**Who needs it and why**
- National postal operators are re-equipping parcel hubs by public tender. Container lifts and tippers need a synchronous servo motor with a built-in brake.
- Heavy platforms hang on the motor and must stay put when power fails.

**Performance**
- Rated 13.1 N·m, 2,000 rpm, 2.7 kW; peak 46.9 N·m for a second or two.
- Rotor inertia at least 12 kg cm², so that the control stays stable with heavy platforms.
- Brake holds at least 18 N·m without power.
- Position known after a power failure over at least 3,000 turns.
- 1,000 N across the middle of the shaft end for 20,000 h at full speed.

**What it must fit**
- Gearboxes with flange FF130: spigot 110 j6, four M8 screws on a 130 mm circle, plain shaft 24 k6 × 50. Their oil may reach the motor.
- Existing inverters: 400 V, 7 A continuous, 45 A peak. Brake supply 360 V DC for 0.15 s, then 180 V.
- Existing cables with M23 × 1 plugs: one for power and brake, one for position and winding temperature. They arrive from behind or either side.
- Position electronics: 7 to 12 V, sine and cosine with serial data.

**Limits**
- At most 430 mm behind the mounting face, 130 mm wide, 180 mm high, 18 kg.
- IP65, 0 to 40 °C, dusty halls, no forced air.

**Service**
- Brake and position sensor are exchanged with the motor still bolted to its gearbox.

**Volume and maker**
- 5,000 a year.
- A medium-sized motor builder with machining, grinding, gear cutting, winding, resin casting and test bays. Suppliers offer forgings, castings of every kind, sheet metal, mouldings, profiles, stampings, sintered parts, springs and catalogue components.

**Design reasoning**

**1. What the hanging platform asks for**

Rated power is 13.1 N·m × 209 rad/s = 2.74 kW. The shaft must pass 46.9 N·m while 1,000 N bends it. The brake needs 18 N·m at its lowest friction. Lengths below run from the mounting face.

**2. Brake and encoder at the tail**

The order is front bearing, motor, flywheel, rear bearing, brake, encoder. A brake beside the front bearing would be nearer the load, but changing it would mean unbolting and opening the motor. At the tail, four screws release it. The body ends at 387 mm.

**3. Torque from a 125 mm stack**

The stator is 100 mm outside with a 56 mm bore. Rated torque needs a shear of 13.1 / (2π × 0.028² × 0.125) = 21 kPa in the air gap, which is high but reasonable without a fan. A 100 mm stack would need 27 kPa and run hotter, so I keep 125 mm.

Ten rotor poles face twelve teeth, with one coil on each tooth. A distributed winding would cross its coils at both ends and lengthen the motor. The magnets' aramid band is 54.6 mm across, which leaves 0.7 mm of running clearance.

Each coil has 86 turns of 0.71 mm wire, and each phase has two parallel paths. At an estimated 6.3 A, a coil carries 3.15 A / 0.396 mm² = 8 A/mm². The voltage induced at full speed is about 2,743 / (√3 × 6.3) = 251 V, which leaves a 400 V inverter some reserve.

**4. Coils pushed on from outside**

A one-piece lamination would have to be wound through gaps between its tooth shoes. I split it into a star of teeth and a yoke. Wound bobbins slide onto the teeth, and then the yoke closes them in. Bridges 0.5 mm thick hold the shoes together. They leak some flux, which I accept for full slots and simple winding.

**5. Inertia behind the winding**

Without a flywheel the rotor has about 8 kg cm². Core and magnets give some 5.9 kg cm² over 125 mm, so the missing 4 would take about 85 mm more stack. A steel disc 88 mm across and 12 mm thick, with its hub, adds 6.1 kg cm². The total is about 14.

The disc is wider than the stator's bore, so the stator must go over the rotor from the output end. That decides the assembly.

**6. Shaft and bearings**

- The bearing centres are 246.5 mm apart, and the load acts 47 mm ahead of the front one. The reactions are 1,191 N and 191 N.
- The front bearing is a 6206 with 19.5 kN capacity: (19.5 / 1.19)³ million turns is about 36,700 h at 2,000 rpm. It is located both ways.
- The rear 6202 floats against a wave spring, so heat can lengthen the shaft.
- The C45 shaft is 23.5 mm across in the undercut behind its output end. Peak torque gives 18 MPa there, and the side load about 20 MPa in bending. Bending is highest in the 24.5 mm undercut just ahead of the rotor pack, at about 30 MPa. Even tripled for the notch, that is 90 MPa, and C45 endures about 300 MPa in rotating bending.
- A fluororubber lip seal keeps out the gearbox's oil.

**7. A brake with two friction faces**

Nine springs give 123 N each, or about 1,105 N, at a mean radius of 33 mm. One face at a friction of 0.28 would hold 1,105 × 0.033 × 0.28 = 10 N·m and fail. Two faces hold 20 N·m. At the lining's usual 0.38 they hold 28 N·m.

The disc slides on a toothed driver. Its key bears over 27 × 2 mm, so 28 N·m gives 4,000 N / 54 mm² = 74 MPa.

Three ground spacers, 13.1 mm long, set a 0.3 mm air gap. They also make the brake a closed unit that is gauged and tested on the bench. The 1,005 ohm coil takes 180² / 1,005 = 32 W while holding the brake open.

**8. A shell that carries heat and keeps water out**

The winding loses 3 × 6.3² × 1.08 = 129 W when cold, and more when warm. The yoke is shrunk into an aluminium housing over its whole length, so heat passes directly to the shell and flange. The 0.18 mm interference stays tight to about 175 °C. Two dowels in the yoke's keyway also stop it from turning.

Four M5 tie screws clamp the housing between two shields. O-rings, fluororubber gaskets and copper rings seal the joints and screws.

**9. Leads to a stator that arrives last**

Nobody can reach the winding once the stator covers the rotor. Three copper blades and a sensor socket therefore stand out of its resin. They mate with four plugs in the floor of a moulded guard round the flywheel. The leads run outside this guard, clear of the disc. Two swivelling M23 elbows sit side by side on top.

**10. How the pieces are made**

At 5,000 a year, dies and moulds are justified.

- **Shields, A356:** gravity die-cast, then turned and drilled. The rear one needs a sand core for its chamber and ducts.
- **Housing, 6063-T6:** extruded with its grooves and tie-screw lobes, so the section stays constant; sawn, turned and bored.
- **Magnet body, ductile iron:** sand-cast, machined, and ground on its pole face.
- **Encoder cover, A380:** pressure die-cast with draft and walls of about 3 mm, but solid round its four screws.
- **Laminations:** three stamped shapes, 250 of each per motor.
- **Shaft, flywheel, driver and spacers, C45:** turned; the shaft's fits and the spacers' lengths are ground, and the driver's teeth are hobbed. The aluminium rotor end rings are turned too.
- **Brake disc, friction sheet and armature:** blanked. The sheet and armature are ground flat; the disc's teeth are broached.
- **Connection hoops:** stamped from copper strip, rolled and tinned.
- **Bobbins and connection ring in PPS, guard and brake spool in PBT:** injection moulded.
- **Gaskets, phase films and labels:** die-cut. Brake springs are coiled.
- **Bought:** magnets, linings, bearings, seals, encoder, connectors, sensor, plugs and fasteners.

**11. Order of assembly**

1. Press the rotor pack and flywheel onto the shaft; bond and band the magnets; fit the rear bearing and key.
2. Wire the rear shield, slide it over the bearing, and press on the driver.
3. Stand the shaft on its tail. Fit the guard and its four plugs.
4. Wind and close the stator, weld its coil ends to the connection hoops, shrink the housing onto it at 180 °C, and pot it.
5. Lower the stator over the rotor; register and dowel guide its blades into the plugs.
6. Press on the front shield by its bearing's inner ring, then fit the retaining ring, seal and tie screws.
7. Screw on the tested brake, then the encoder and cover.

For brake service, support the load, remove the cover, unplug the leads, take off the encoder, and undo four screws.

**12. Check against the brief**

- **Rated torque, speed and power; peak torque:** to be tested, including temperature rise in still air at 40 °C. The heat balance must be worked out first, with the iron's losses and the brake coil's 32 W; if it fails, the stack must grow into the 43 mm of length still free.
- **Inverter current:** estimated at 6.3 A and 39 A; to be tested.
- **Inertia:** met, about 14 kg cm² where 12 are needed.
- **Brake torque:** not yet shown. I calculate 20 N·m new and 19.7 N·m at a 0.5 mm gap, against 18, both at an assumed 0.28 friction. Springs 9% weak would use up that margin, so each closed brake is tested. The lining's lowest friction and the springs' tolerance and loss of force in heat must be settled before release; if they take the margin, stronger springs are needed.
- **Brake release:** to be tested. Hot, 10% under voltage and at a 0.5 mm gap, I estimate 1,275 N of pull against 1,067 N of springs. That gap is the wear limit.
- **Position:** met, 4,096 turns for the 3,000 asked, with the specified supply and signals.
- **Side load:** met by calculation for shaft and bearing fatigue, about 36,700 h over a required 20,000 h; grease life to be worked out for the bearings' temperature, then tested. If it falls short, they need a longer-lived grease.
- **Flange, shaft and cable threads:** met, with spigot 110 j6, four 9 mm holes for M8 on a 130 mm circle, plain shaft 24 k6 × 50, and M23 × 1.
- **Cable directions:** met from behind; missed in part from the side. Each elbow turns only to its own outer side, as its neighbour blocks the other. If both cables come from one side, one of them must loop round. Before release, the two ports must be staggered along the motor by about 30 mm, so that each elbow, with its cable's plug of some 28 mm on, can point past its neighbour. Their 31 mm flanges would then take 61 of the seat's 65 mm, but the rear port's screw holes would break into the wire ducts and the earth screw's seat. The rear shield's sand core, the earth screw's place and the leads' loops have still to be worked out for this, and the model has the ports side by side.
- **Size:** met, 387 mm behind the face, 117.3 mm wide over the side screw's head, 162 mm high; the limits are 430, 130 and 180 mm.
- **Mass:** met, 15.6 of 18 kg.
- **IP65:** to be tested; a side port serves the leak test.
- **Service in place:** met for brake and encoder. After either job the encoder must be aligned to the rotor again, as its cone fixes no angle. This is done with the brake open, so in both jobs the platform must stay supported until the brake has been seen to hold and the motor to turn the right way; the service instructions to be packed with each motor are still to be written, and must say so ahead of their first step.

Trade-offs remain. The rear bearing can be changed only by stripping the motor. A potted stator is replaced, not rewound. The brake has no hand release, so a stranded platform needs power, or a hoist to carry it while the brake is taken off and to lower it afterwards. This last point stays open: the operators have yet to be asked whether that will do, and if not, the brake must get a release lever.

design.py (build123d, millimetres) builds the pieces and their assembly, and ends with product, the parts list, where each made piece names the folder of its shop programs. Its other words: bodies: what moves as one, the first standing still; joins: how the copies of a body hold; joints: a tree, each at 0 in the pose drawn; after: joints that move first; holds_by: the pair that keeps a setting, or hand, or load; stops: copies that meet at the end of a range; springs: their two ends; cables: drawn only; order: each copy with the way it comes from, and how far; show: about six seconds of the product at work; stands: false if it is held, hung or bolted down; mounted: what a wall, door or bench holds; in_place: wound, tied or threaded where it sits; carries: the load of its use; yearly: how many are made in a year; spec: the ratings, loads, sizes and flows of such a product; drives: what moves each axis; tools: tool points with their payload; tolerances: datums, sizes and fits that matter, by piece. Part 1 of 3:

FILE: design.py
"""Synchronous servo motor, frame 71, long stack, with flywheel, spring-applied brake and multiturn encoder.

Motor frame: z runs from the flange face to the rear, y is up, and the power connector is on the -x side.
"""
from math import acos, cos, degrees, hypot, pi, radians, sin, tan

from build123d import *


# ---- Stations along the axis
HOUSING_AT, REAR_AT, REAR_END, BRAKE_END, MOTOR_END = 41, 189, 300, 331, 387
GASKET_T, GASKET_GAP = 1.5, 1.2  # free and squeezed
BRAKE_AT, COVER_AT = REAR_END + GASKET_GAP, BRAKE_END + GASKET_GAP
STOCK = 1.1  # on the machined faces of the shields
LEAD_IN = 0.5
EDGE_BREAK = 0.3  # on the cut edges that a hand meets

# ---- Flange, IEC 60072 FF130: spigot 110 j6 x 3.5, four holes for M8
FLANGE, FLANGE_CORNERS, FLANGE_T, FLANGE_DRAFT = 116, 150, 16.5, 1.2
SPIGOT_D, SPIGOT_H, SPIGOT_CHAMFER = 110, 3.5, 1
BOLT_CIRCLE, BOLT_HOLE = 130, 9
AXIS_HEIGHT = FLANGE / 2
RECESS_D, RECESS_DEPTH, RECESS_FLOOR, RECESS_DRAFT = 100, 28, 5, 2
HUB_D, HUB_AT, BOSS_D, BOSS_AT = 55, 1.5, 70, 10
BOSS_END = 35
RIB_W, RIB_BLEND, RIB_PAD_D, RIB_PAD_R = 4.5, 1.5, 7, 43
DIMPLE_D, DIMPLE_R, DIMPLE_DEPTH = 4, 32.5, 9.5
NECK_PAD, NECK_STEP, NECK_DRAFT = 12, 1.5, 1

# ---- Housing section
HALF, RECESS_AT, RECESS_R, LOBE_R = 57, 38, 8, 4
SIDE_GROOVES, SIDE_GROOVE_W, SIDE_GROOVE_V, SIDE_GROOVE_R = (15, 21, 27), 4.8, 2.3, 2.3
TOP_GROOVE_AT, TOP_GROOVE_W, TOP_GROOVE_DEPTH = 27, 8, 2
REGISTER_D, REGISTER_L, REGISTER_DEPTH, REGISTER_PLAY = 105, 5.5, 6, 0.04
REGISTER_SWELL = 0.05  # the front spigot is turned smaller by what the stator's shrink fit widens it
O_RING, O_CORD, O_GROOVE_D, O_GROOVE_W, O_GROOVE_AT = 102, 1.5, 102.6, 2.1, 1.4
TIE_R, TIE_ANGLES, TIE_D, TIE_L, TIE_HOLE, TIE_WAY = 56.5, (32, 148, 212, 328), 5, 180, 5.5, 6
TIE_MOUTH, TIE_THREAD, TIE_SCREW_THREAD, TIE_SPOT_D = 6.5, 19.5, 22, 9.2
DOWEL_D, DOWEL_L, DOWEL_AT, DOWEL_DEPTH, DOWEL_WAY = 4, 10, (31, -49.5), 5.5, 4.3  # tight in the housing, free in the shields
STATOR_PIN_L, STATOR_PIN_AT, STATOR_PIN_IN = 8, (30, 110), 1.4  # two dowels in the underside stand in the yoke's keyway, where the resin seals and holds them
TIE_RING, PLUG_RING, EARTH_WASHER = (5.2, 9, 1), (6.2, 10, 1), (4.3, 8, 0.5)  # bore, outside, thickness

# ---- Rear shield, from its front face
REAR_L = REAR_END - REAR_AT
PARTING, REAR_DRAFT, CORE_DRAFT = 79, 0.6, 1.1
SEAT_AT, SEAT_H, SEAT_WALL, SEAT_BLEND = 46, 63, 5, 2
PAD_HALF, PAD_BEVEL = 27, 1.7
PLUG_AT, PLUG_D, PLUG_SEAT_D, PLUG_SEAT_X = 77, 6, 11.5, 55
PLUG_L, PLUG_PAD_W, PLUG_PAD_AT = 8, 12, 46.5  # it closes a port for the leak test
CHAMBER_D, WALL_T, TIE_SEAT, CHANNEL_END = 101, 4.5, 13, 11
GUARD_D, GUARD_AT, GUARD_L, GUARD_WALL, GUARD_PLAY = 103, 23, 23, 1.8, 0.3
GUARD_BORE, GUARD_ROOM, GUARD_KEY_L, GUARD_LEGS, GUARD_LEG_W, GUARD_DRAFT = 56.4, 91, 4, (0, 180, 270), 8, 0.55
GUARD_RIB_BLEND, GUARD_GATE_FLAT = 0.5, 0.6  # the flat leaves room for the gate's vestige
LANE_R, LANE_GAPS = 49.4, (40, 18)  # the leads' way round the guard, and the gaps in its rim for the phases and the sensor
CHANNEL_W, CHANNEL_FROM, WIRE_CHANNEL_R, WIRE_CHANNEL_ANGLES = 9.6, 45.5, 54.5, (58, 122, 238, 302)
DUCT_IN, DUCT_OUT, DUCT_RIB_END, EARTH_SEAT_W = 4.5, 34.3, 101, 10
SHOULDER_AT, SHOULDER_HALF, SHOULDER_END = 53, 8.8, 83  # under the connectors' screws
REAR_HUB_D, REAR_HUB_AT, REAR_HUB_BORE, REAR_RIB_W = 45, 73, 28, 4
EARTH_AT, EARTH_D, EARTH_L, LUG_T, LUG_REACH, LUG_BARREL = (0, 53), 4, 8, 0.8, 9, 8

# ---- Connectors, M23 x 1
PORT_X, PORT_AT, PORT_D = 20, 255, 20
BASE, BASE_T, BASE_H, BASE_LEDGE, BASE_SCREWS, BASE_SCREW_D, BASE_SCREW_L = 31, 5, 11, 3, 25, 3, 8
BARREL_D, ELBOW_AXIS, ELBOW_FLATS, ELBOW_CROWN, ELBOW_L = 27, 28, 26, 11, 21
SEAM_W, SEAM_DEPTH, SEAM_ANGLE, NOSE_GROOVE_AT, NOSE_GROOVE_W = 0.5, 0.4, 30, 1.5, 1.2
NOSE_D, NOSE_L, NOSE_BORE = 23, 14, 19
SIGNAL_SWIVEL = 9  # the elbows turn in their bases
POWER_SWING, SIGNAL_SWING = (-37, 231), (-41, 221)  # outward from there, until each meets the other
BASE_THREAD = 6
NECK_D, INSERT_AT, INSERT_L, PIN_AT, PIN_L = 23, 14, 10, 12, 21
PORT_RING, PORT_GROOVE = 24, 1.2
POWER_PINS = {"U": (-4.6, -3), "V": (0, -5.8), "W": (4.6, -3), "PE": (0, -0.4)}
SMALL_PINS = ((-2, 5), (2, 5), (-5.2, 2.6), (5.2, 2.6))  # the first two are the brake's
SIGNAL_RINGS, POWER_PIN_D, SMALL_PIN_D = ((5.6, 9), (2.1, 3)), 2, 1  # radius and count of each ring

# ---- Labels
LABEL_T, PLATE_L, PLATE_W, PLATE_AT, PLATE_R = 0.2, 49, 36, 78.5, 2
WARNING_SIDE, WARNING_AT, WARNING_X, WARNING_R = 27, 121, -10, 1.5

# ---- Bearings and seal: bore, outside, width
FRONT_BEARING, FRONT_BEARING_AT = (30, 62, 16), 14  # 6206-2Z
REAR_BEARING, REAR_BEARING_AT = (15, 35, 11), 263  # 6202-2Z
SEAL, SEAL_AT = (30, 47, 7), 2.5  # DIN 3760
SEAL_STOP_D, RELIEF_D, RELIEF_L = 43, 55, 2
BORE_CLIP, BORE_GROOVE_W = (65, 2), 2.15  # DIN 472 62 x 2: groove diameter and thickness
BORE_SHIM = (55, 61.8, 0.3)  # its thickness is picked to take up the front bearing's end float
FRONT_SEAT_PRESS, REAR_SEAT_PLAY = 0.02, 0.01  # N6 and H6
CREEP_RING, CREEP_GROOVE_D = 34.5, 37.4  # an O-ring keeps the floating outer ring from turning
SHAFT_CLIP, DRIVER_CLIP = (28.6, 1.5), (13.4, 1)  # DIN 471 30 x 1.5 and 14 x 1
CLIP_PLAY = 0.1
WAVE_OD, WAVE_ID, WAVE_T, WAVE_GAP, WAVE_PRELOAD = 34.4, 28, 0.4, 2.5, 0.2

# ---- Stator: a star of 12 teeth, which takes its coils from outside, in a yoke
STACK_AT, SHEET_T, SHEETS = 47, 0.5, 250  # each pack is stacked to its height within half a sheet
STACK_L = SHEET_T * SHEETS
STACK_END = STACK_AT + STACK_L
STATOR_D, STATOR_SHRINK, STATOR_STOP_D, STATOR_BORE = 100, 0.18, 98.8, 56  # the shrink fit stays tight up to 175 C
TEETH, TOOTH_W, YOKE_AT, TOOTH_TIP, TIP_PRESS, TIP_PLAY = 12, 7, 44, 44.8, 0.02, 0.04
SHOE_AT, SHOE_LEDGE, BRIDGE_T, BRIDGE_W = 29.8, 1, 0.5, 2
YOKE_KEYWAY_W, YOKE_KEYWAY_DEPTH = 4.2, 1.6
BOBBIN_WALL, BOBBIN_FLANGE, BOBBIN_END_WALL, BOBBIN_R, BOBBIN_NOTCH = 0.9, 0.9, 1.2, 1.5, 1.6
BOBBIN_PLAY, BOBBIN_END_PLAY, BOBBIN_LEAD_IN = 0.15, 0.6, 0.4  # a side
BOBBIN_BLEND, BOBBIN_NOTCH_AT = BOBBIN_WALL / 2, 0.5
BOBBIN_H = YOKE_AT - BOBBIN_PLAY - SHOE_AT
FLANGE_MARGIN, COIL_MARGIN = 0.2, 0.45  # from the middle of a slot; 86 turns of 0.78 fit unnested, in layers of 15, 15, 15, 15, 12, 8, 5 and 1
PAPER_T, PAPER_W, PAPER_OVER = 0.25, 16.5, 6  # between coils of two phases, from the bridge outward
POTTING_FROM, POTTING_TO = 36.5, 191.5
RING_OD, RING_ID, RING_SKIRT, RING_WALL, RING_RIB_H, RING_WINDOW, RING_PEG_L = 99.6, 60.6, 9, 1.3, 4.5, 18, 3
HOOP_T, HOOP_H, HOOP_PLAY, HOOP_GAP, HOOP_GAP_AT = 0.8, 4, 0.15, 16, 45
HOOPS = {"U": 32.4, "V": 35.6, "W": 38.8, "Star": 42}  # radii
COIL_HOOPS = ("U", "Star", "Star", "V", "W", "Star", "Star", "U", "V", "Star", "Star", "W")  # where each coil's free end goes
HOOP_AT = STACK_END + RING_SKIRT + RING_WALL
FORK_W, FORK_H, FORK_SLOT, FORK_FLOOR = 4, 8, 0.8, 5.6
BLADES, BLADE_W, BLADE_H, BLADE_TIP = {"U": 104, "V": 122, "W": 140}, 4.8, 15, 0.8  # angles of the three tabs DIN 46244 4.8 x 0.8
PHASE_PLUG, SENSOR_PLUG, PLUG_GRIP = (7.6, 4), (5, 3), 0.05  # across and radially
PLUG_COLLAR, PLUG_COLLAR_L = 0.8, 1.5  # each plug's collar bears on the guard's floor as the stator is plugged in
SENSOR_D, SENSOR_FLAT, SENSOR_L, SENSOR_R, SENSOR_COIL = 2.8, 1.2, 12, 35.4, 60  # the connection ring holds it on a winding head
SENSOR_SOCKET_R, SENSOR_SOCKET_WALL, SENSOR_SOCKET_L, SENSOR_PLUG_IN = 37, 1, 11, 4.5

# ---- Rotor: 10 poles
POLES, FLAT_AT, MAGNET_D, MAGNET_W, MAGNET_ROWS, BAND_T = 10, 23.5, 54, 13.5, 5, 0.3
MAGNET_L = 24.7  # a row leaves 1.5 for six glue lines, and for the magnets' and the pack's tolerances
RIDGE_W, RIDGE_R, LIGHTENING_D, LIGHTENING_R = 1.2, 25.6, 7, 18
SLOT_W, SLOT_FLOOR, TAB_PLAY = 4, 11.2, 0.15  # the shaft's slot for the laminations' tabs
END_RING_D, END_RING_T = 53, 4
FLYWHEEL_D, FLYWHEEL_T, FLYWHEEL_HUB_D, FLYWHEEL_HUB_L = 88, 12, 38, 40  # 6.1 kg cm2
FLYWHEEL_AT = STACK_END + END_RING_T + 2  # on a shoulder of the shaft, clear of the pack
END_D, END_L, END_CHAMFER = 24, 50, 1  # DIN 748, 24 k6 x 50
CENTRE_THREAD, CENTRE_DEPTH, CENTRE_CONE = 8, 19, 12.2  # DIN 332 DS M8
COLLAR_D, CORE_SEAT_D, FLYWHEEL_SEAT_D, SHOULDER_D, TAIL_D, SHAFT_END = 36, 25, 21, 20, 14, 331
PRESS, HUB_PRESS, DRIVER_PRESS, BEARING_PRESS, GLUE_GAP = 0.04, 0.048, 0.02, 0.01, 0.08  # fits, on the diameter; the flywheel's is H7/s6
UNDERCUT_W, UNDERCUT = 1.6, 0.25  # at ground shoulders
TAPER_D, TAPER_L, TAPER_RATIO, TAPER_THREAD, TAPER_THREAD_END, TAPER_SCREW_L = 8.5, 9, 3, 4, 19.5, 50  # encoder cone 1:3
TAPER_AT, TAPER_MOUTH = 329, 10.8  # the cone lies below a 60 degree centre
KEY_W, KEY_L, KEY_DEPTH, KEYWAY_TO = 5, 32, 3, 9.3  # DIN 6885 A 5 x 5: 53 MPa at 20 N m

# ---- Brake: 9 springs of 123 N on two faces, at a radius of 33, give 20 N m down to a friction of 0.28
POLE_AT, AIR_GAP, ARMATURE_T, DISC_T, LINING_T, FRICTION_T, WALL_FACE = 297, 0.3, 5.8, 3, 2, 3.8, 279.5
ARMATURE_AT = POLE_AT - AIR_GAP - ARMATURE_T
DISC_AT = ARMATURE_AT - LINING_T - DISC_T
FRICTION_FACE = DISC_AT - LINING_T
PILOT_D, PILOT_PLAY, BRAKE_ROOM_D = 98, 0.05, 97
SPACER_ANGLES, SPACER_R, SPACER_D, SPACER_BORE, NOTCH_PLAY = (30, 150, 270), 42.5, 7, 4.2, 0.06
SHEET_SCREW_D, SHEET_SCREW_L, SHEET_SCREW_HEAD, SHEET_THREAD = 4, 25, 8.96, 9.5  # ISO 10642
ARMATURE_D, ARMATURE_BORE, DISC_D, LINING_ID, FRICTION_D, FRICTION_BORE = 94, 29, 76, 56, 96, 50
MODULE, DRIVER_TEETH, BACKLASH, TEETH_AT, TEETH_L, TEETH_LEAD_IN = 1.5, 22, 0.04, 6.5, 9, 1.2  # the teeth end clear of the armature as the linings wear
DRIVER_AT, DRIVER_L, DRIVER_HUB_D, DRIVER_NOSE = REAR_BEARING_AT + REAR_BEARING[2], 36, 24, 1.2  # a slim hub draws little flux from the inner pole
GROOVE_ID, GROOVE_OD, GROOVE_DEPTH, BODY_BORE = 53, 75, 23, 28
SPOOL_WALL, SPOOL_PLAY, SPOOL_L, SPOOL_OD, SPOOL_HOLE, WINDING_D, TAPE_T = 1.1, 0.2, 21, 73, 3, 72, 0.3
SPRING_ANGLES = [angle for angle in range(0, 360, 30) if angle not in SPACER_ANGLES]
SPRING_R, SPRING_OD, SPRING_WIRE, SPRING_COILS, SPRING_FREE = SPACER_R, 7.5, 1.4, 8, 25
SPRING_POCKET_D, SPRING_POCKET_DEPTH = 8, 19
LAND_SIDE, LAND_LOBE, LAND_TOP, LAND_BOTTOM = 54.8, 35.4, 60.2, 52.8  # the magnet body bears on this, inside its gasket
BODY_HALF, BODY_LOBE, BODY_HUMP, BODY_TOP, BODY_LUG_END, BODY_DRAFT = 58, 38.3, 39.5, 64.3, 321, 1.2
BODY_SCREW_AT, BODY_SCREW_SEAT, BODY_BOSS_D = (51.5, 15.5), 322.5, 11
BODY_SCREW_D, BODY_SCREW_L, BODY_THREAD, SPOT_FACE_D = 5, 35, 14, 12
IRON_STOCK = 2.5
DUCT_HOLE_AT, DUCT_HOLE_D, LEAD_HOLE_AT, LEAD_HOLE_D = (20, 52), 13, (-13, 28), 7
GROMMET_BORE, GROMMET_L, GROMMET_COLLAR = 7, 10, 1.5

# ---- Encoder and its cover
ENCODER_D, ENCODER_AT, ENCODER_L, ENCODER_SHAFT_D, ENCODER_SEAT = 50, 335, 40, 12, 361
STAY_R, STAY_T, STAY_SCREW_D, STAY_SCREW_L = 32, 0.5, 3, 6
SOCKET_W, SOCKET_H, SOCKET_L, ENCODER_PLUG_L, ENCODER_PLUG_PITCH = 13, 7, 9, 10, 1.25
BRAKE_SOCKET_D, BRAKE_SOCKET_L, BRAKE_PLUG_D, BRAKE_PLUG_L, BRAKE_PLUG_IN = 10, 9, 8, 13, 7
COVER_L, COLLAR_L, COVER_WALL, COVER_DRAFT, COVER_EDGE = MOTOR_END - COVER_AT, 17.8, 3, 1, 2.5
COVER_SIDE, COVER_LOBE, COVER_TOP, COVER_TOP_HALF = 45.5, 27, 56, 29
COVER_BOTTOM, COVER_FOOT_D = 40, 7.6
COLLAR_HALF, COLLAR_TOP, SCALLOP_HALF, SCALLOP_V, SCALLOP_R = 39, 64, 11, 5, 14
COVER_SCREW_AT, COVER_SCREW_D, COVER_SCREW_L, COVER_THREAD = (34.5, 33), 4, 30, 12

# ---- Leads: outside diameters, and their bends in diameters
PHASE_LEAD, BRAKE_LEAD, SIGNAL_LEAD, COIL_LEAD, LINK_R, BEND = 2.3, 1.5, 1, 0.78, 46.8, 3.5
LOOP_Y, LOOP_AT = 23.5, (243.5, 265)  # the service loops under the connectors

# Screws: pitch, clearance hole, head diameter and key size of ISO 4762
PITCH = {3: 0.5, 4: 0.7, 5: 0.8, 6: 1, 8: 1.25}
CLEARANCE = {3: 3.4, 4: 4.5, 5: 5.5}
CAP_HEAD = {3: (5.5, 2.5), 4: (7, 3), 5: (8.5, 4)}
UPRIGHT = (Align.CENTER, Align.CENTER, Align.MIN)


# ---------------------------------------------------------------- Outlines: lists of corners (x, y) or (x, y, radius)

def polar(r, angle):
    return r * cos(radians(angle)), r * sin(radians(angle))


def slope(length, draft):
    return length * tan(radians(draft))


def four(x, y):
    return [(x, y), (-x, y), (-x, -y), (x, -y)]


def turned(corners, angle):
    c, s = polar(1, angle)
    return [(x * c - y * s, x * s + y * c, *r) for x, y, *r in corners]


def below(corners):
    """The mirror image of an upper right quarter, under the x axis."""
    return [(x, -y, *r) for x, y, *r in reversed(corners)]


def both_sides(corners):
    """The whole outline from its right half, which runs upward."""
    return corners + [(-x, y, *r) for x, y, *r in reversed(corners)]


def grown(corners, by, least=0.4):
    """The counter-clockwise outline moved outward; outer radii grow with it and inner ones shrink."""
    result = []
    for before, (x, y, *r), after in zip(corners[-1:] + corners, corners, corners[1:] + corners[:1]):
        a, b = Vector(x - before[0], y - before[1]).normalized(), Vector(after[0] - x, after[1] - y).normalized()
        step = Vector(a.Y + b.Y, -a.X - b.X) * (by / (1 + a.dot(b)))
        result.append((x + step.X, y + step.Y, *(max(v + (by if a.cross(b).Z > 0 else -by), least) for v in r)))
    return result


def shape(corners, plane=Plane.XY):
    """The face inside an outline, with its corners rounded."""
    with BuildSketch(plane) as face:
        Polygon(*[c[:2] for c in corners], align=None)
        for radius in sorted({c[2] for c in corners if len(c) > 2}):
            spots = [c[:2] for c in corners if c[2:] == (radius,)]
            fillet([v for v in face.vertices() if any(hypot(v.X - x, v.Y - y) < 1e-5 for x, y in spots)], radius)
    return face.sketch


def drafted(corners, start, end, angle):
    """A prism that has this outline at z = start and narrows toward z = end."""
    way = (0, 0, 1 if end > start else -1)
    with BuildPart() as prism:
        extrude(shape(corners, Plane.XY.offset(start)), abs(end - start), dir=way)
        draft(prism.faces().filter_by(Plane.XY, reverse=True), Plane((0, 0, start), z_dir=way), angle)
    return prism.part


def box_corners(w, h, r):
    return [(x, y, r) for x, y in four(w / 2, h / 2)]


def ring_section(inner, outer, z0, z1, edge=0):
    """The section of a ring between two diameters, with chamfered edges."""
    a, b, e = inner / 2, outer / 2, edge
    if not edge:
        return shape([(a, z0), (b, z0), (b, z1), (a, z1)], Plane.XZ)
    return shape([(a + e, z0), (b - e, z0), (b, z0 + e), (b, z1 - e), (b - e, z1), (a + e, z1), (a, z1 - e), (a, z0 + e)], Plane.XZ)


def drilled_section(d, depth, cone=140):
    """A drilled hole from z = 0 to depth, with the drill's point beyond."""
    return [(0, 0), (d / 2, 0), (d / 2, depth), (0, depth + d / 2 / tan(radians(cone / 2)))]


def tap_drill(d):
    return round(d - PITCH[d] + 0.01, 1)


def drill_depth(d, thread):
    return thread + 3 * PITCH[d]


def tapped_hole(d, thread):
    """A blind tapped hole with a chamfered mouth, from z = 0 toward +z."""
    core, mouth = tap_drill(d) / 2, d / 2 + 0.2
    with BuildPart() as hole:
        revolve(shape([(0, 0), (mouth, 0), (d / 2, 0.2), (d / 2, thread), (core, thread), *drilled_section(2 * core, drill_depth(d, thread))[2:]], Plane.XZ), Axis.Z)
    return hole.part


def drilled_hole(d, depth):
    with BuildPart() as hole:
        revolve(shape(drilled_section(d, depth), Plane.XZ), Axis.Z)
    return hole.part


def dowel_hole(d):
    with BuildPart() as hole:
        revolve(shape([(0, 0), (d / 2 + 0.3, 0), (d / 2, 0.3), *drilled_section(d, DOWEL_DEPTH + 0.6)[2:]], Plane.XZ), Axis.Z)
    return hole.part


def from_rear(z):
    """A place on a rear face, looking forward."""
    return Location((0, 0, z), (180, 0, 0))


def outer_edges(builder, z):
    """The outline of the faces that lie square to the axis at z."""
    faces = builder.faces().filter_by(Plane.XY).filter_by_position(Axis.Z, z - 0.01, z + 0.01)
    return [edge for face in faces for edge in face.outer_wire().edges()]


def side_grooves():
    half = SIDE_GROOVE_W / 2
    return [c for y in SIDE_GROOVES for c in ((HALF, y - half, 0.6), (HALF - SIDE_GROOVE_V, y, SIDE_GROOVE_R), (HALF, y + half, 0.6))]


def top_lobe():
    far, near, floor = TOP_GROOVE_AT + TOP_GROOVE_W / 2, TOP_GROOVE_AT - TOP_GROOVE_W / 2, HALF - TOP_GROOVE_DEPTH
    return [(RECESS_AT, RECESS_AT, RECESS_R), (RECESS_AT, HALF, LOBE_R), (far, HALF, 1), (far - TOP_GROOVE_DEPTH, floor, 3), (near + TOP_GROOVE_DEPTH, floor, 3), (near, HALF, 1)]


def housing_outline():
    quarter = [*side_grooves(), (HALF, RECESS_AT, LOBE_R), *top_lobe()]
    return both_sides(below(quarter) + quarter)


def seat_outline(side):
    """The rear shield's section through the connector seat."""
    seat = [(RECESS_AT, RECESS_AT, RECESS_R), (RECESS_AT, SEAT_H + STOCK - 0.4, 1)]
    return both_sides(below(side + top_lobe()) + side + seat)


def tie_places():
    return [polar(TIE_R, angle) for angle in TIE_ANGLES]


# ---------------------------------------------------------------- Front shield

FRONT_CLIP_AT = FRONT_BEARING_AT + FRONT_BEARING[2]
BORE_CLIP_AT = FRONT_CLIP_AT + BORE_SHIM[2]
BORE_GROOVE = (BORE_CLIP_AT + BORE_CLIP[1] - BORE_GROOVE_W, BORE_CLIP_AT + BORE_CLIP[1])
SEAL_END = SEAL_AT + SEAL[2]


def front_bore():
    """Seal seat, bearing seat and their lead-ins, from the front: (radius, z)."""
    seal, bearing = SEAL[1] / 2, (FRONT_BEARING[1] - FRONT_SEAT_PRESS) / 2
    return [(seal + LEAD_IN, HUB_AT), (seal, HUB_AT + LEAD_IN), (seal, SEAL_END), (SEAL_STOP_D / 2, SEAL_END),
            (SEAL_STOP_D / 2, FRONT_BEARING_AT - RELIEF_L), (RELIEF_D / 2, FRONT_BEARING_AT - RELIEF_L), (RELIEF_D / 2, FRONT_BEARING_AT),
            (bearing, FRONT_BEARING_AT), (bearing, BOSS_END - LEAD_IN), (bearing + LEAD_IN, BOSS_END)]


def front_shield_casting():
    recess, floor = RECESS_D / 2, RECESS_DEPTH + RECESS_FLOOR
    front, rear, mouth = -SPIGOT_H - STOCK, HOUSING_AT + STOCK, REGISTER_D / 2 - STOCK
    neck = [(HALF, NECK_PAD - 1, 1.5), (HALF - NECK_STEP, NECK_PAD + 1, 1), (HALF - NECK_STEP, RECESS_AT, LOBE_R), *top_lobe()]
    with BuildPart() as casting:
        with BuildSketch(Plane.XY.offset(FLANGE_T)):
            Rectangle(FLANGE, FLANGE)
            Circle(FLANGE_CORNERS / 2 + STOCK, mode=Mode.INTERSECT)
        extrude(amount=-(FLANGE_T + STOCK), taper=FLANGE_DRAFT)
        add(drafted(both_sides(below(neck) + neck), FLANGE_T, rear, NECK_DRAFT))
        revolve(shape([(0, front), (SPIGOT_D / 2 + STOCK - 0.1, front), (SPIGOT_D / 2 + STOCK + 0.1, -STOCK), (0, -STOCK)], Plane.XZ), Axis.Z)
        # The recess round the hub, with four high and four low ribs
        with BuildPart(mode=Mode.SUBTRACT) as pocket:
            revolve(shape([(0, front), (recess, front), (recess - slope(RECESS_DEPTH - front, RECESS_DRAFT), RECESS_DEPTH, 3),
                           (BOSS_D / 2 + slope(RECESS_DEPTH - BOSS_AT, 2.5), RECESS_DEPTH, 3), (BOSS_D / 2, BOSS_AT, 2), (HUB_D / 2, HUB_AT, 1), (0, HUB_AT)], Plane.XZ), Axis.Z)
            for angle, top in [(45 * k, HUB_AT + 0.5 if k % 2 else BOSS_AT - 1) for k in range(8)]:
                width = RIB_W / 2 + slope(RECESS_DEPTH - top, RECESS_DRAFT)
                with BuildSketch(Plane.YZ.rotated((0, 0, angle)).offset(HUB_D / 2 - 1)):
                    add(shape([(-RIB_W / 2, top, 1), (RIB_W / 2, top, 1), (width, RECESS_DEPTH + 1), (-width, RECESS_DEPTH + 1)]))
                extrude(amount=recess - HUB_D / 2 + 2, mode=Mode.SUBTRACT)
                fillet(pocket.edges(Select.NEW), RIB_BLEND)
            with Locations(Pos(0, 0, HUB_AT + 0.2)), PolarLocations(RIB_PAD_R, 4, 45):
                Cone(RIB_PAD_D / 2, RIB_PAD_D / 2 + slope(RECESS_DEPTH, 1.9), RECESS_DEPTH, align=UPRIGHT, mode=Mode.SUBTRACT)
        # The room for the winding heads
        seat = HOUSING_AT - REGISTER_DEPTH + STOCK
        revolve(shape([(0, rear), (0, BOSS_END), (BOSS_D / 2, BOSS_END, 1), (BOSS_D / 2 + 1, floor, 1), (mouth - 2.5, floor, 1),
                       (mouth - 2, seat, 0.8), (mouth - 0.2, seat, 0.8), (mouth + 0.2, rear)], Plane.XZ), Axis.Z, mode=Mode.SUBTRACT)
        # Cored seats, either side of the web that the metal enters by
        seal, bearing = SEAL[1] / 2 - STOCK, FRONT_BEARING[1] / 2 - STOCK
        revolve(shape([(0, HUB_AT), (seal + 0.2, HUB_AT), (seal - 0.25, SEAL_END - STOCK, 0.8), (0, SEAL_END - STOCK)], Plane.XZ), Axis.Z, mode=Mode.SUBTRACT)
        revolve(shape([(0, FRONT_BEARING_AT + STOCK), (bearing - 0.45, FRONT_BEARING_AT + STOCK, 0.8), (bearing + 0.3, BOSS_END), (0, BOSS_END)], Plane.XZ), Axis.Z, mode=Mode.SUBTRACT)
        with Locations(Pos(0, 0, -STOCK)), PolarLocations(BOLT_CIRCLE / 2, 4, 45):
            Cone(BOLT_HOLE / 2 - STOCK, BOLT_HOLE / 2 - STOCK - 0.6, FLANGE_T + STOCK, align=UPRIGHT, mode=Mode.SUBTRACT)
        with Locations((0, -DIMPLE_R, HUB_AT)):
            Cone(DIMPLE_D / 2 + 0.3, DIMPLE_D / 2 - 0.2, DIMPLE_DEPTH, align=UPRIGHT, mode=Mode.SUBTRACT)
    return casting.part


def flange_face():
    """The turned front of the shield, from the recess out to the corners: (radius, z)."""
    r = SPIGOT_D / 2
    return [(RECESS_D / 2 - 2, -SPIGOT_H), (r - SPIGOT_CHAMFER, -SPIGOT_H), (r, SPIGOT_CHAMFER - SPIGOT_H), (r, 0), (FLANGE_CORNERS / 2, 0), (FLANGE_CORNERS / 2, FLANGE_T + 1)]


def register(face, way):
    """The turned recess that takes a spigot of the housing, from outside: (radius, z); way points into the shield."""
    r, depth = REGISTER_D / 2, REGISTER_DEPTH
    return [(r + 0.8, face - way), (r, face + way), (r, face + way * depth), (r - 4, face + way * depth)]


def joint_section(face, way):
    """What turning takes off a shield's joint face."""
    inner = register(face, way)
    return shape([(FLANGE_CORNERS / 2, face - 2 * way), (FLANGE_CORNERS / 2, face), (REGISTER_D / 2 + 0.4, face), *inner[1:], (inner[-1][0], face - 2 * way)], Plane.XZ)


def make_front_shield():
    with BuildPart() as shield:
        add(front_shield_casting())
        face = flange_face()
        revolve(shape([*face, (FLANGE, face[-1][1]), (FLANGE, -SPIGOT_H - 2), (face[0][0], -SPIGOT_H - 2)], Plane.XZ), Axis.Z, mode=Mode.SUBTRACT)
        revolve(joint_section(HOUSING_AT, -1), Axis.Z, mode=Mode.SUBTRACT)
        revolve(shape([(0, HUB_AT), *front_bore(), (0, BOSS_END)], Plane.XZ), Axis.Z, mode=Mode.SUBTRACT)
        revolve(ring_section(0, BORE_CLIP[0], *BORE_GROOVE), Axis.Z, mode=Mode.SUBTRACT)
        with Locations(from_rear(0)), PolarLocations(BOLT_CIRCLE / 2, 4, 45):
            CounterSinkHole(BOLT_HOLE / 2, BOLT_HOLE / 2 + LEAD_IN, FLANGE_T, 90)
        with Locations(*tie_places()), Locations(from_rear(HOUSING_AT)):
            add(tapped_hole(TIE_D, TIE_THREAD), mode=Mode.SUBTRACT)
            add(drilled_hole(TIE_HOLE, TIE_MOUTH), mode=Mode.SUBTRACT)
        with Locations(DOWEL_AT), Locations(from_rear(HOUSING_AT)):
            add(dowel_hole(DOWEL_WAY), mode=Mode.SUBTRACT)
    return shield.part


# ---------------------------------------------------------------- Housing

HOUSING_L = REAR_AT - HOUSING_AT


def housing_bore():
    """The stator's seat and its shoulder, from the front: (radius, z)."""
    end, stop = HOUSING_L + REGISTER_L, STACK_AT - HOUSING_AT
    return [(STATOR_STOP_D / 2, -REGISTER_L), (STATOR_STOP_D / 2, stop), (STATOR_D / 2, stop), (STATOR_D / 2, end - 1.5), (STATOR_D / 2 + LEAD_IN, end)]


def spigot_radius(way):
    """Of the housing's front (-1) or rear (1) spigot, as turned."""
    return (REGISTER_D - REGISTER_PLAY - (REGISTER_SWELL if way < 0 else 0)) / 2


def make_housing():
    with BuildPart() as housing:
        extrude(shape(housing_outline()), HOUSING_L)
        chamfer(housing.edges().filter_by(Plane.XY), EDGE_BREAK)
        for face, way in ((0, -1), (HOUSING_L, 1)):
            r, end = spigot_radius(way), face + way * REGISTER_L
            revolve(shape([(0, face), (r, face), (r, end - way * LEAD_IN), (r - LEAD_IN, end), (0, end)], Plane.XZ), Axis.Z)
            revolve(ring_section(O_GROOVE_D, REGISTER_D, face + way * O_GROOVE_AT, face + way * (O_GROOVE_AT + O_GROOVE_W)), Axis.Z, mode=Mode.SUBTRACT)
        revolve(shape([(0, -REGISTER_L), *housing_bore(), (0, HOUSING_L + REGISTER_L)], Plane.XZ), Axis.Z, mode=Mode.SUBTRACT)
        with BuildSketch(), Locations(*tie_places()):
            Circle(TIE_WAY / 2)
        extrude(amount=HOUSING_L, mode=Mode.SUBTRACT)
        with Locations(DOWEL_AT), Locations(Pos(), from_rear(HOUSING_L)):
            add(dowel_hole(DOWEL_D), mode=Mode.SUBTRACT)
        with Locations(*[Plane((0, -HALF, z), z_dir=(0, -1, 0)) for z in STATOR_PIN_AT]):
            CounterSinkHole(DOWEL_D / 2, DOWEL_D / 2 + 0.3, STATOR_PIN_L + 1, 90)
    return housing.part


# ---------------------------------------------------------------- Rear shield

WALL_BACK = WALL_FACE - REAR_AT
WALL_FRONT = WALL_BACK - WALL_T
SPRING_SEAT = REAR_BEARING_AT + REAR_BEARING[2] + WAVE_GAP - REAR_AT
CREEP_AT = REAR_BEARING_AT + REAR_BEARING[2] / 2 - REAR_AT
PLUG_X = -PLUG_SEAT_X


def rear_chamber():
    """The flywheel's room, with the bearing hub and its ribs."""
    mouth, r, bearing = REGISTER_D / 2 - STOCK, CHAMBER_D / 2, REAR_BEARING[1] / 2 - STOCK
    with BuildPart() as chamber:
        revolve(shape([(0, -STOCK), (mouth + 0.2, -STOCK), (mouth - 0.2, REGISTER_DEPTH - STOCK), (r, REGISTER_DEPTH - STOCK),
                       (r - slope(WALL_FRONT - REGISTER_DEPTH, CORE_DRAFT), WALL_FRONT, 2), (REAR_HUB_D / 2 + 0.7, WALL_FRONT, 2), (REAR_HUB_D / 2, REAR_HUB_AT, 1),
                       (bearing + 0.3, REAR_HUB_AT), (bearing - 0.35, SPRING_SEAT - STOCK, 0.8), (0, SPRING_SEAT - STOCK)], Plane.XZ), Axis.Z)
        for angle in range(45, 360, 90):
            top, width = REAR_HUB_AT + 4, REAR_RIB_W / 2
            with BuildSketch(Plane.YZ.rotated((0, 0, angle)).offset(REAR_HUB_D / 2 - 1)):
                add(shape([(-width, top, 1), (width, top, 1), (width + 0.6, WALL_FRONT + 1), (-width - 0.6, WALL_FRONT + 1)]))
            extrude(amount=r, mode=Mode.SUBTRACT)
        # The pad for the side screw
        pad = [(x - PLUG_PAD_AT - 4.7, y, 2) for x, y in four(5, PLUG_PAD_W / 2 + 0.3)]
        add(drafted(pad, WALL_FRONT + 1, PLUG_AT - PLUG_PAD_W / 2, 2), mode=Mode.SUBTRACT)
    return chamber.part


def channel_outline(r, angle):
    """A channel in a lobe, for a tie screw or for leads."""
    half = CHANNEL_W / 2
    return turned([(CHANNEL_FROM - 1, -half, 1.5), (r + half, -half, half - 0.2), (r + half, half, half - 0.2), (CHANNEL_FROM - 1, half, 1.5)], angle)


def duct_outline():
    top = SEAT_H - SEAT_WALL + 0.6
    return [(DUCT_IN, CHANNEL_FROM - 1, 1.5), (DUCT_OUT - 10, 39, 1.5), (DUCT_OUT + 0.5, CHANNEL_FROM - 2, 2), (DUCT_OUT + 0.5, top, 1.6), (DUCT_IN, top, 1.6)]


def rear_core():
    """All that one sand core forms: the chamber, eight channels in the lobes, and the ducts."""
    end = REAR_L + STOCK
    with BuildPart() as core:
        add(rear_chamber())
        for r, angles, floor in ((TIE_R, TIE_ANGLES, TIE_SEAT + STOCK), (WIRE_CHANNEL_R, WIRE_CHANNEL_ANGLES, CHANNEL_END)):
            for angle in angles:
                extrude(shape(channel_outline(r, angle), Plane.XY.offset(floor)), end - floor)
        # Two ducts under the connectors; the rib between them carries the earth screw
        duct = drafted(duct_outline(), end, SEAT_AT + SEAT_WALL, REAR_DRAFT)
        add([duct, duct.mirror(Plane.YZ)])
        top = SEAT_H - SEAT_WALL + 0.3
        add(drafted([(-DUCT_IN - 4, CHANNEL_FROM - 2, 1.5), (DUCT_IN + 4, CHANNEL_FROM - 2, 1.5), (DUCT_IN + 4, top, 1.5), (-DUCT_IN - 4, top, 1.5)], end, DUCT_RIB_END + STOCK, 3))
        # Shoulders beside the ports keep the screw holes blind
        inner, outer = PORT_X - SHOULDER_HALF, PORT_X + SHOULDER_HALF
        for left, right in ((-RECESS_AT + 1, -outer), (-inner, inner), (outer, RECESS_AT - 1)):
            shoulder = [(left, SHOULDER_AT, 1.5), (right, SHOULDER_AT, 1.5), (right, SEAT_H - 2, 1.5), (left, SEAT_H - 2, 1.5)]
            add(drafted(shoulder, SEAT_AT + SEAT_WALL - 1, SHOULDER_END, 1), mode=Mode.SUBTRACT)
    return core.part


def band_outline(z):
    """The plain band behind the parting, at z."""
    padded = [(HALF, PAD_HALF, 3), (HALF - PAD_BEVEL, RECESS_AT, LOBE_R)]
    return grown(seat_outline(padded), slope(2 * PARTING - z, REAR_DRAFT))


def rear_shield_casting():
    end, swell = REAR_L + STOCK, slope(PARTING, REAR_DRAFT)
    grooved = [*side_grooves(), (HALF, RECESS_AT, LOBE_R)]
    with BuildPart() as casting:
        add(drafted(grown(housing_outline(), slope(SEAT_AT, REAR_DRAFT)), SEAT_AT, -STOCK, REAR_DRAFT))
        add(drafted(grown(seat_outline(grooved), swell), PARTING, SEAT_AT, REAR_DRAFT))
        add(drafted(band_outline(PARTING), PARTING, end, REAR_DRAFT))
        # The seat's foot is blended, and the top grooves run out into it
        roof = HALF + slope(SEAT_AT, REAR_DRAFT)
        foot = [(roof - 2.5, SEAT_AT - 7), (roof - 0.3, SEAT_AT - 4), (roof + 0.1, SEAT_AT - 0.1, SEAT_BLEND), (roof + 4, SEAT_AT + 0.3), (roof - 2.5, SEAT_AT + 0.3)]
        extrude(shape(foot, Plane.YZ), RECESS_AT - LOBE_R - 0.5, both=True)
        add(rear_core(), mode=Mode.SUBTRACT)
        room = BRAKE_ROOM_D / 2 - STOCK
        revolve(shape([(0, WALL_BACK + STOCK), (room - 0.4, WALL_BACK + STOCK, 1), (room + 0.3, end), (0, end)], Plane.XZ), Axis.Z, mode=Mode.SUBTRACT)
    return casting.part


def rear_bearing_bore():
    """From the hub's end to the rear: (radius, z)."""
    r = (REAR_BEARING[1] + REAR_SEAT_PLAY) / 2
    return [(r + LEAD_IN, REAR_HUB_AT), (r, REAR_HUB_AT + LEAD_IN), (r, SPRING_SEAT), (REAR_HUB_BORE / 2, SPRING_SEAT)]


def guard_seat():
    """From the register inward: (radius, z)."""
    r, end = GUARD_D / 2, GUARD_AT + GUARD_L
    return [(r + LEAD_IN, REGISTER_DEPTH), (r, REGISTER_DEPTH + LEAD_IN), (r, end), (r - 3, end)]


def brake_room():
    """From the rear face inward: (radius, z)."""
    r, seat = PILOT_D / 2, POLE_AT - REAR_AT - 1
    return [(r + LEAD_IN, REAR_L), (r, REAR_L - LEAD_IN), (r, seat), (BRAKE_ROOM_D / 2, seat), (BRAKE_ROOM_D / 2, WALL_BACK), (REAR_HUB_BORE / 2, WALL_BACK)]


def seat_top():
    """(x, z) round the faced connector seat, which is widest at the parting."""
    return both_sides([(RECESS_AT + slope(PARTING - abs(z - PARTING), REAR_DRAFT), z) for z in (SEAT_AT, PARTING, REAR_L)])


def port_screws():
    """(x, z) of the connectors' screws on the seat."""
    return [(side * PORT_X + x, PORT_AT - REAR_AT + z) for side in (-1, 1) for x, z in four(BASE_SCREWS / 2, BASE_SCREWS / 2)]


def make_rear_shield():
    with BuildPart() as shield:
        add(rear_shield_casting())
        revolve(joint_section(0, 1), Axis.Z, mode=Mode.SUBTRACT)
        revolve(shape([(0, REGISTER_DEPTH), *guard_seat(), (0, GUARD_AT + GUARD_L)], Plane.XZ), Axis.Z, mode=Mode.SUBTRACT)
        revolve(shape([(0, REAR_HUB_AT), *rear_bearing_bore(), *brake_room()[::-1], (FLANGE_CORNERS / 2 + 5, REAR_L), (FLANGE_CORNERS / 2 + 5, REAR_L + 2), (0, REAR_L + 2)], Plane.XZ), Axis.Z, mode=Mode.SUBTRACT)
        revolve(ring_section(0, CREEP_GROOVE_D, CREEP_AT - O_GROOVE_W / 2, CREEP_AT + O_GROOVE_W / 2), Axis.Z, mode=Mode.SUBTRACT)
        with BuildSketch(), Locations(*tie_places()):
            Circle(TIE_HOLE / 2)
        extrude(amount=TIE_SEAT, mode=Mode.SUBTRACT)
        with BuildSketch(Plane.XY.offset(TIE_SEAT)), Locations(*tie_places()):
            Circle(TIE_SPOT_D / 2)
        extrude(amount=2 * STOCK, mode=Mode.SUBTRACT)
        with BuildSketch(Plane.XY.offset(DUCT_RIB_END)), Locations(EARTH_AT):
            SlotCenterToCenter(2 * LUG_REACH, EARTH_SEAT_W)
        extrude(amount=REAR_L - DUCT_RIB_END, mode=Mode.SUBTRACT)
        with Locations(DOWEL_AT):
            add(dowel_hole(DOWEL_WAY), mode=Mode.SUBTRACT)
        with Locations(*four(*BODY_SCREW_AT)), Locations(from_rear(REAR_L)):
            add(tapped_hole(BODY_SCREW_D, BODY_THREAD), mode=Mode.SUBTRACT)
        with Locations(EARTH_AT), Locations(from_rear(DUCT_RIB_END)):
            add(tapped_hole(EARTH_D, EARTH_L + 1), mode=Mode.SUBTRACT)
        chamfer(outer_edges(shield, 0) + outer_edges(shield, REAR_L), EDGE_BREAK)
        # Connector seat, faced and chamfered all round
        seat = Plane.XZ.offset(-SEAT_H)
        with BuildPart(mode=Mode.SUBTRACT):
            with BuildSketch(seat.offset(2 * EDGE_BREAK)), Locations((0, REAR_L / 2)):
                Rectangle(FLANGE, 2 * REAR_L)
            extrude(amount=-2 * STOCK)
            extrude(shape(grown(seat_top(), EDGE_BREAK), seat.offset(2 * EDGE_BREAK)), -2 * EDGE_BREAK, taper=45, mode=Mode.SUBTRACT)
        with BuildSketch(seat), Locations(*[(side * PORT_X, PORT_AT - REAR_AT) for side in (-1, 1)]):
            Circle(PORT_D / 2)
        extrude(amount=SEAT_H - SHOULDER_AT, mode=Mode.SUBTRACT)
        with Locations(seat), Locations(*port_screws()):
            add(tapped_hole(BASE_SCREW_D, BASE_THREAD), mode=Mode.SUBTRACT)
        # Side screw
        side = Plane((PLUG_X, 0, PLUG_AT), z_dir=(-1, 0, 0))
        with BuildSketch(side):
            Circle(PLUG_SEAT_D / 2)
        extrude(amount=4, mode=Mode.SUBTRACT)
        with BuildSketch(side):
            Circle(PLUG_D / 2)
        extrude(amount=-2 * PLUG_L, mode=Mode.SUBTRACT)
    return shield.part


def plug_places():
    """Where the three phases and the sensor are plugged to the stator: (radius, angle, size)."""
    return [*[(HOOPS[name], angle, PHASE_PLUG) for name, angle in BLADES.items()], (SENSOR_SOCKET_R, HOOP_GAP_AT, SENSOR_PLUG)]

def make_lead_guard():
    """A cup round the flywheel: the leads run outside it, and its floor carries their plugs. z = 0 in front of the floor."""
    rim, room, wall, lean = (GUARD_D - GUARD_PLAY) / 2, GUARD_ROOM / 2, GUARD_WALL, slope(GUARD_L, GUARD_DRAFT)
    key, bore, foot, over = (CHANNEL_W - GUARD_PLAY) / 2, GUARD_BORE / 2, room + wall + lean, rim + 2
    toe, top = REGISTER_L + GUARD_PLAY - GUARD_AT, GUARD_L + GUARD_KEY_L
    with BuildPart() as guard:
        revolve(shape([(bore, 0), (over + 2, 0), (over + 2, wall), (foot, wall, wall / 2), (room + wall, GUARD_L), (room + lean, GUARD_L), (room, wall, wall / 2), (bore, wall)], Plane.XZ), Axis.Z)
        # Four ribs centre it and bear on the shield's shoulder; two longer ones key it in a channel
        ribs = [(angle, 0, GUARD_L) for angle in range(0, 360, 90)] + [(WIRE_CHANNEL_ANGLES[2], side * (key - wall / 2), top) for side in (-1, 1)]
        for angle, offset, end in ribs:
            rib = [(x + (over + room + 0.8) / 2, y + offset) for x, y in four((over - room - 0.8) / 2, wall / 2)]
            add(drafted(turned(rib, angle), wall, end, GUARD_DRAFT))
            fillet(guard.edges(Select.NEW).filter_by(lambda edge: edge.center().Z < GUARD_L - wall), GUARD_RIB_BLEND)
        # Three legs reach to the housing's end
        leg = [(x + (over + rim - wall) / 2, y) for x, y in four((over - rim + wall) / 2, GUARD_LEG_W / 2)]
        add([drafted(turned(leg, angle), 0, toe, GUARD_DRAFT) for angle in GUARD_LEGS])
        fillet(guard.edges().filter_by(GeomType.LINE).filter_by(lambda edge: abs(edge.center().Z) < 0.01), wall / 2)
        # Floor, ribs and legs end on one drafted rim, which has a flat on top for the gate, and two gaps for the leads
        revolve(shape([(0, toe), (rim - slope(-toe, GUARD_DRAFT), toe), (rim, 0), (rim, wall), (rim - slope(top - wall, GUARD_DRAFT), top), (0, top)], Plane.XZ), Axis.Z, mode=Mode.INTERSECT)
        flat = rim - GUARD_GATE_FLAT
        extrude(shape([(flat, 0), (over, 0), (over, GUARD_L), (flat - lean, GUARD_L), (flat, wall)], Plane.YZ), rim, both=True, mode=Mode.SUBTRACT)
        with BuildSketch():
            for angle, width in zip(WIRE_CHANNEL_ANGLES[1::-1], LANE_GAPS):
                Polygon((0, 0), polar(2 * rim, angle - width / 2), polar(2 * rim, angle + width / 2), align=None)
            Circle(foot + 0.1, mode=Mode.SUBTRACT)
            for r, angle, (across, deep) in plug_places():
                with Locations(polar(r, angle)):
                    Rectangle(deep - PLUG_GRIP, across - PLUG_GRIP, rotation=angle)
        extrude(amount=2 * wall, mode=Mode.SUBTRACT)
    return guard.part


# ---------------------------------------------------------------- Brake

BODY_L, LUG_L, PILOT_L = BRAKE_END - BRAKE_AT, BODY_LUG_END - BRAKE_AT, BRAKE_AT - POLE_AT


def body_outline():
    side = [(BODY_HALF, BODY_LOBE, 5), (BODY_HUMP, BODY_LOBE, RECESS_R)]
    return both_sides(below(side + [(BODY_HUMP, BODY_HALF, 5)]) + side + [(BODY_HUMP, BODY_TOP, 4)])


def cover_side():
    return [(COVER_SIDE, -COVER_LOBE, 4), (COVER_SIDE, -SCALLOP_HALF, 5), (COVER_SIDE - SCALLOP_V, 0, SCALLOP_R), (COVER_SIDE, SCALLOP_HALF, 5), (COVER_SIDE, COVER_LOBE, 4)]


def collar_outline():
    return both_sides([(COLLAR_HALF, -COVER_BOTTOM, 4), (COLLAR_HALF, -COVER_LOBE, 2), *cover_side(), (COLLAR_HALF, COVER_LOBE, 2), (COLLAR_HALF, COLLAR_TOP, 3)])


def back_outline():
    """The magnet body just behind its lugs."""
    hump, top = BODY_HUMP - slope(LUG_L, BODY_DRAFT), BODY_TOP - slope(LUG_L, BODY_DRAFT)
    return both_sides([(hump, -COVER_BOTTOM - 1, 4), (hump, -COVER_LOBE - 1, 2.5), (COVER_SIDE + 0.5, -COVER_LOBE - 1, 4), (COVER_SIDE + 0.5, COVER_LOBE + 1, 4),
                       (hump, COVER_LOBE + 1, 2.5), (hump, top, 4 - slope(LUG_L, BODY_DRAFT))])


def magnet_body_casting():
    with BuildPart() as casting:
        add(drafted(body_outline(), 0, LUG_L, BODY_DRAFT))
        add(drafted(back_outline(), LUG_L, BODY_L + IRON_STOCK, BODY_DRAFT))
        for y in (-BODY_SCREW_AT[1], BODY_SCREW_AT[1]):
            bosses = box_corners(2 * BODY_SCREW_AT[0] + BODY_BOSS_D, BODY_BOSS_D, BODY_BOSS_D / 2 - 0.2)
            add(Pos(0, y) * drafted(bosses, LUG_L, BODY_SCREW_SEAT - BRAKE_AT + 1.5, 3))
        add(drafted(body_outline(), 0, -GASKET_GAP - IRON_STOCK, BODY_DRAFT))
        r = PILOT_D / 2 + IRON_STOCK
        revolve(shape([(0, -PILOT_L - IRON_STOCK), (r - 0.3, -PILOT_L - IRON_STOCK), (r, -GASKET_GAP - IRON_STOCK), (0, -GASKET_GAP - IRON_STOCK)], Plane.XZ), Axis.Z)
    return casting.part


def pole_face():
    """The turned front of the magnet body, from the axis outward: (radius, z)."""
    r = (PILOT_D - PILOT_PLAY) / 2
    return [(0, -PILOT_L), (r - 0.3, -PILOT_L), (r, 0.3 - PILOT_L), (r, -GASKET_GAP), (FLANGE_CORNERS / 2 + 3, -GASKET_GAP)]


def land_outline():
    side = [(LAND_SIDE, PAD_HALF - 1, 3), (LAND_SIDE - PAD_BEVEL, LAND_LOBE, 2), (LAND_LOBE, LAND_LOBE, RECESS_R + 2)]
    return both_sides(below([*side, (LAND_LOBE, LAND_BOTTOM, 2)]) + side + [(LAND_LOBE, LAND_TOP, 2)])


def spring_places():
    return [polar(SPRING_R, angle) for angle in SPRING_ANGLES]


def spacer_places():
    return [polar(SPACER_R, angle) for angle in SPACER_ANGLES]


def duct_holes():
    return [(side * DUCT_HOLE_AT[0], DUCT_HOLE_AT[1]) for side in (-1, 1)]


def make_magnet_body():
    with BuildPart() as body:
        add(magnet_body_casting())
        face = pole_face()
        revolve(shape([*face, (face[-1][0], -2 * PILOT_L), (0, -2 * PILOT_L)], Plane.XZ), Axis.Z, mode=Mode.SUBTRACT)
        split(bisect_by=Plane.XY.offset(BODY_L), keep=Keep.BOTTOM)
        with BuildSketch():
            Circle(FLANGE)
            add(shape(land_outline()), mode=Mode.SUBTRACT)
        extrude(amount=-GASKET_GAP, mode=Mode.SUBTRACT)
        chamfer(outer_edges(body, 0) + outer_edges(body, BODY_L), EDGE_BREAK)
        with Locations(*[(x, y, -PILOT_L) for x, y in spacer_places()]):
            add(tapped_hole(SHEET_SCREW_D, SHEET_THREAD), mode=Mode.SUBTRACT)
        with BuildSketch(Plane.XY.offset(BODY_SCREW_SEAT - BRAKE_AT)), Locations(*four(*BODY_SCREW_AT)):
            Circle(SPOT_FACE_D / 2)
        extrude(amount=BODY_L, mode=Mode.SUBTRACT)
        revolve(ring_section(GROOVE_ID, GROOVE_OD, -PILOT_L, GROOVE_DEPTH - PILOT_L), Axis.Z, mode=Mode.SUBTRACT)
        with BuildSketch(Plane.XY.offset(-PILOT_L)), Locations(*spring_places()):
            Circle(SPRING_POCKET_D / 2)
        extrude(amount=SPRING_POCKET_DEPTH, mode=Mode.SUBTRACT)
        with BuildSketch(Plane.XY.offset(-PILOT_L)):
            Circle(BODY_BORE / 2)
            with Locations(*four(*BODY_SCREW_AT)):
                Circle(CLEARANCE[BODY_SCREW_D] / 2)
        extrude(amount=BODY_L + PILOT_L, mode=Mode.SUBTRACT)
        for places, d, depth in ((duct_holes(), DUCT_HOLE_D, BODY_L + PILOT_L), ([LEAD_HOLE_AT], LEAD_HOLE_D, BODY_L + PILOT_L - GROOVE_DEPTH)):
            with Locations(*[(x, y, BODY_L) for x, y in places]):
                CounterSinkHole(d / 2, d / 2 + LEAD_IN, depth, 90)
        with Locations(*four(*COVER_SCREW_AT)), Locations(from_rear(BODY_L)):
            add(tapped_hole(COVER_SCREW_D, COVER_THREAD), mode=Mode.SUBTRACT)
        with PolarLocations(STAY_R, 2), Locations(from_rear(BODY_L)):
            add(tapped_hole(STAY_SCREW_D, STAY_SCREW_L + 0.5), mode=Mode.SUBTRACT)
    return body.part


# ---------------------------------------------------------------- Encoder cover

def cover_outline():
    return both_sides([(COVER_TOP_HALF, -COVER_BOTTOM, 4), (COVER_TOP_HALF, -COVER_LOBE, 7), *cover_side(), (COVER_TOP_HALF, COVER_LOBE, 9), (COVER_TOP_HALF, COVER_TOP, 4)])


def cover_room():
    return grown(cover_outline(), 0.2 - COVER_WALL, 2.3)


def collar_room():
    """The wire duct inside the collar."""
    half, top, floor = COLLAR_HALF - COVER_WALL, COLLAR_TOP - COVER_WALL, COVER_SCREW_AT[1] + 7
    return [(-half, floor, 2), (half, floor, 2), (half, top, 2), (-half, top, 2)]


def make_encoder_cover():
    with BuildPart() as cover:
        add(drafted(collar_outline(), 0, COLLAR_L, COVER_DRAFT))
        add(drafted(grown(cover_outline(), -slope(COLLAR_L, COVER_DRAFT)), COLLAR_L, COVER_L, COVER_DRAFT))
        fillet(cover.edges().group_by(Axis.Z)[-1], COVER_EDGE)
        for outline, depth, angle in ((cover_room(), COVER_L - COVER_WALL, 1.4), (collar_room(), COLLAR_L - COVER_WALL, 2.5)):
            with BuildPart(mode=Mode.SUBTRACT) as room:
                add(drafted(outline, 0, depth, angle))
                fillet(room.edges().group_by(Axis.Z)[-1], 0.8)
        # Four bare feet take the screws' pull, set the gasket's squeeze and earth the cover
        with Locations(*[(x, y, -GASKET_GAP) for x, y in four(*COVER_SCREW_AT)]):
            hole = CLEARANCE[COVER_SCREW_D] / 2
            Cone(COVER_FOOT_D / 2 - 0.1, COVER_FOOT_D / 2, GASKET_GAP, align=UPRIGHT)
            Cone(hole + 0.35, hole - 0.1, COLLAR_L + GASKET_GAP, align=UPRIGHT, mode=Mode.SUBTRACT)
    return cover.part


# ---------------------------------------------------------------- Connectors (bought)

def make_connector_base():
    with BuildPart() as base:
        extrude(shape(box_corners(BASE, BASE, 3.5)), BASE_T)
        with BuildSketch(Plane.XY.offset(BASE_T)):
            RectangleRounded(BASE, BASE, 3.5)
        with BuildSketch(Plane.XY.offset(BASE_H)):
            RectangleRounded(BARREL_D + 0.5, BARREL_D + 0.5, BARREL_D / 2 - 1)
        loft()
        with Locations((0, 0, BASE_H)):
            CounterBoreHole(PORT_D / 2, NECK_D / 2, BASE_H - BASE_LEDGE)
            with GridLocations(BASE_SCREWS, BASE_SCREWS, 2, 2):
                CounterBoreHole(CLEARANCE[BASE_SCREW_D] / 2, 3.1, BASE_H - BASE_LEDGE)
        revolve(ring_section(PORT_RING - 0.4, PORT_RING + 3.8, 0, PORT_GROOVE), Axis.Z, mode=Mode.SUBTRACT)
    return base.part
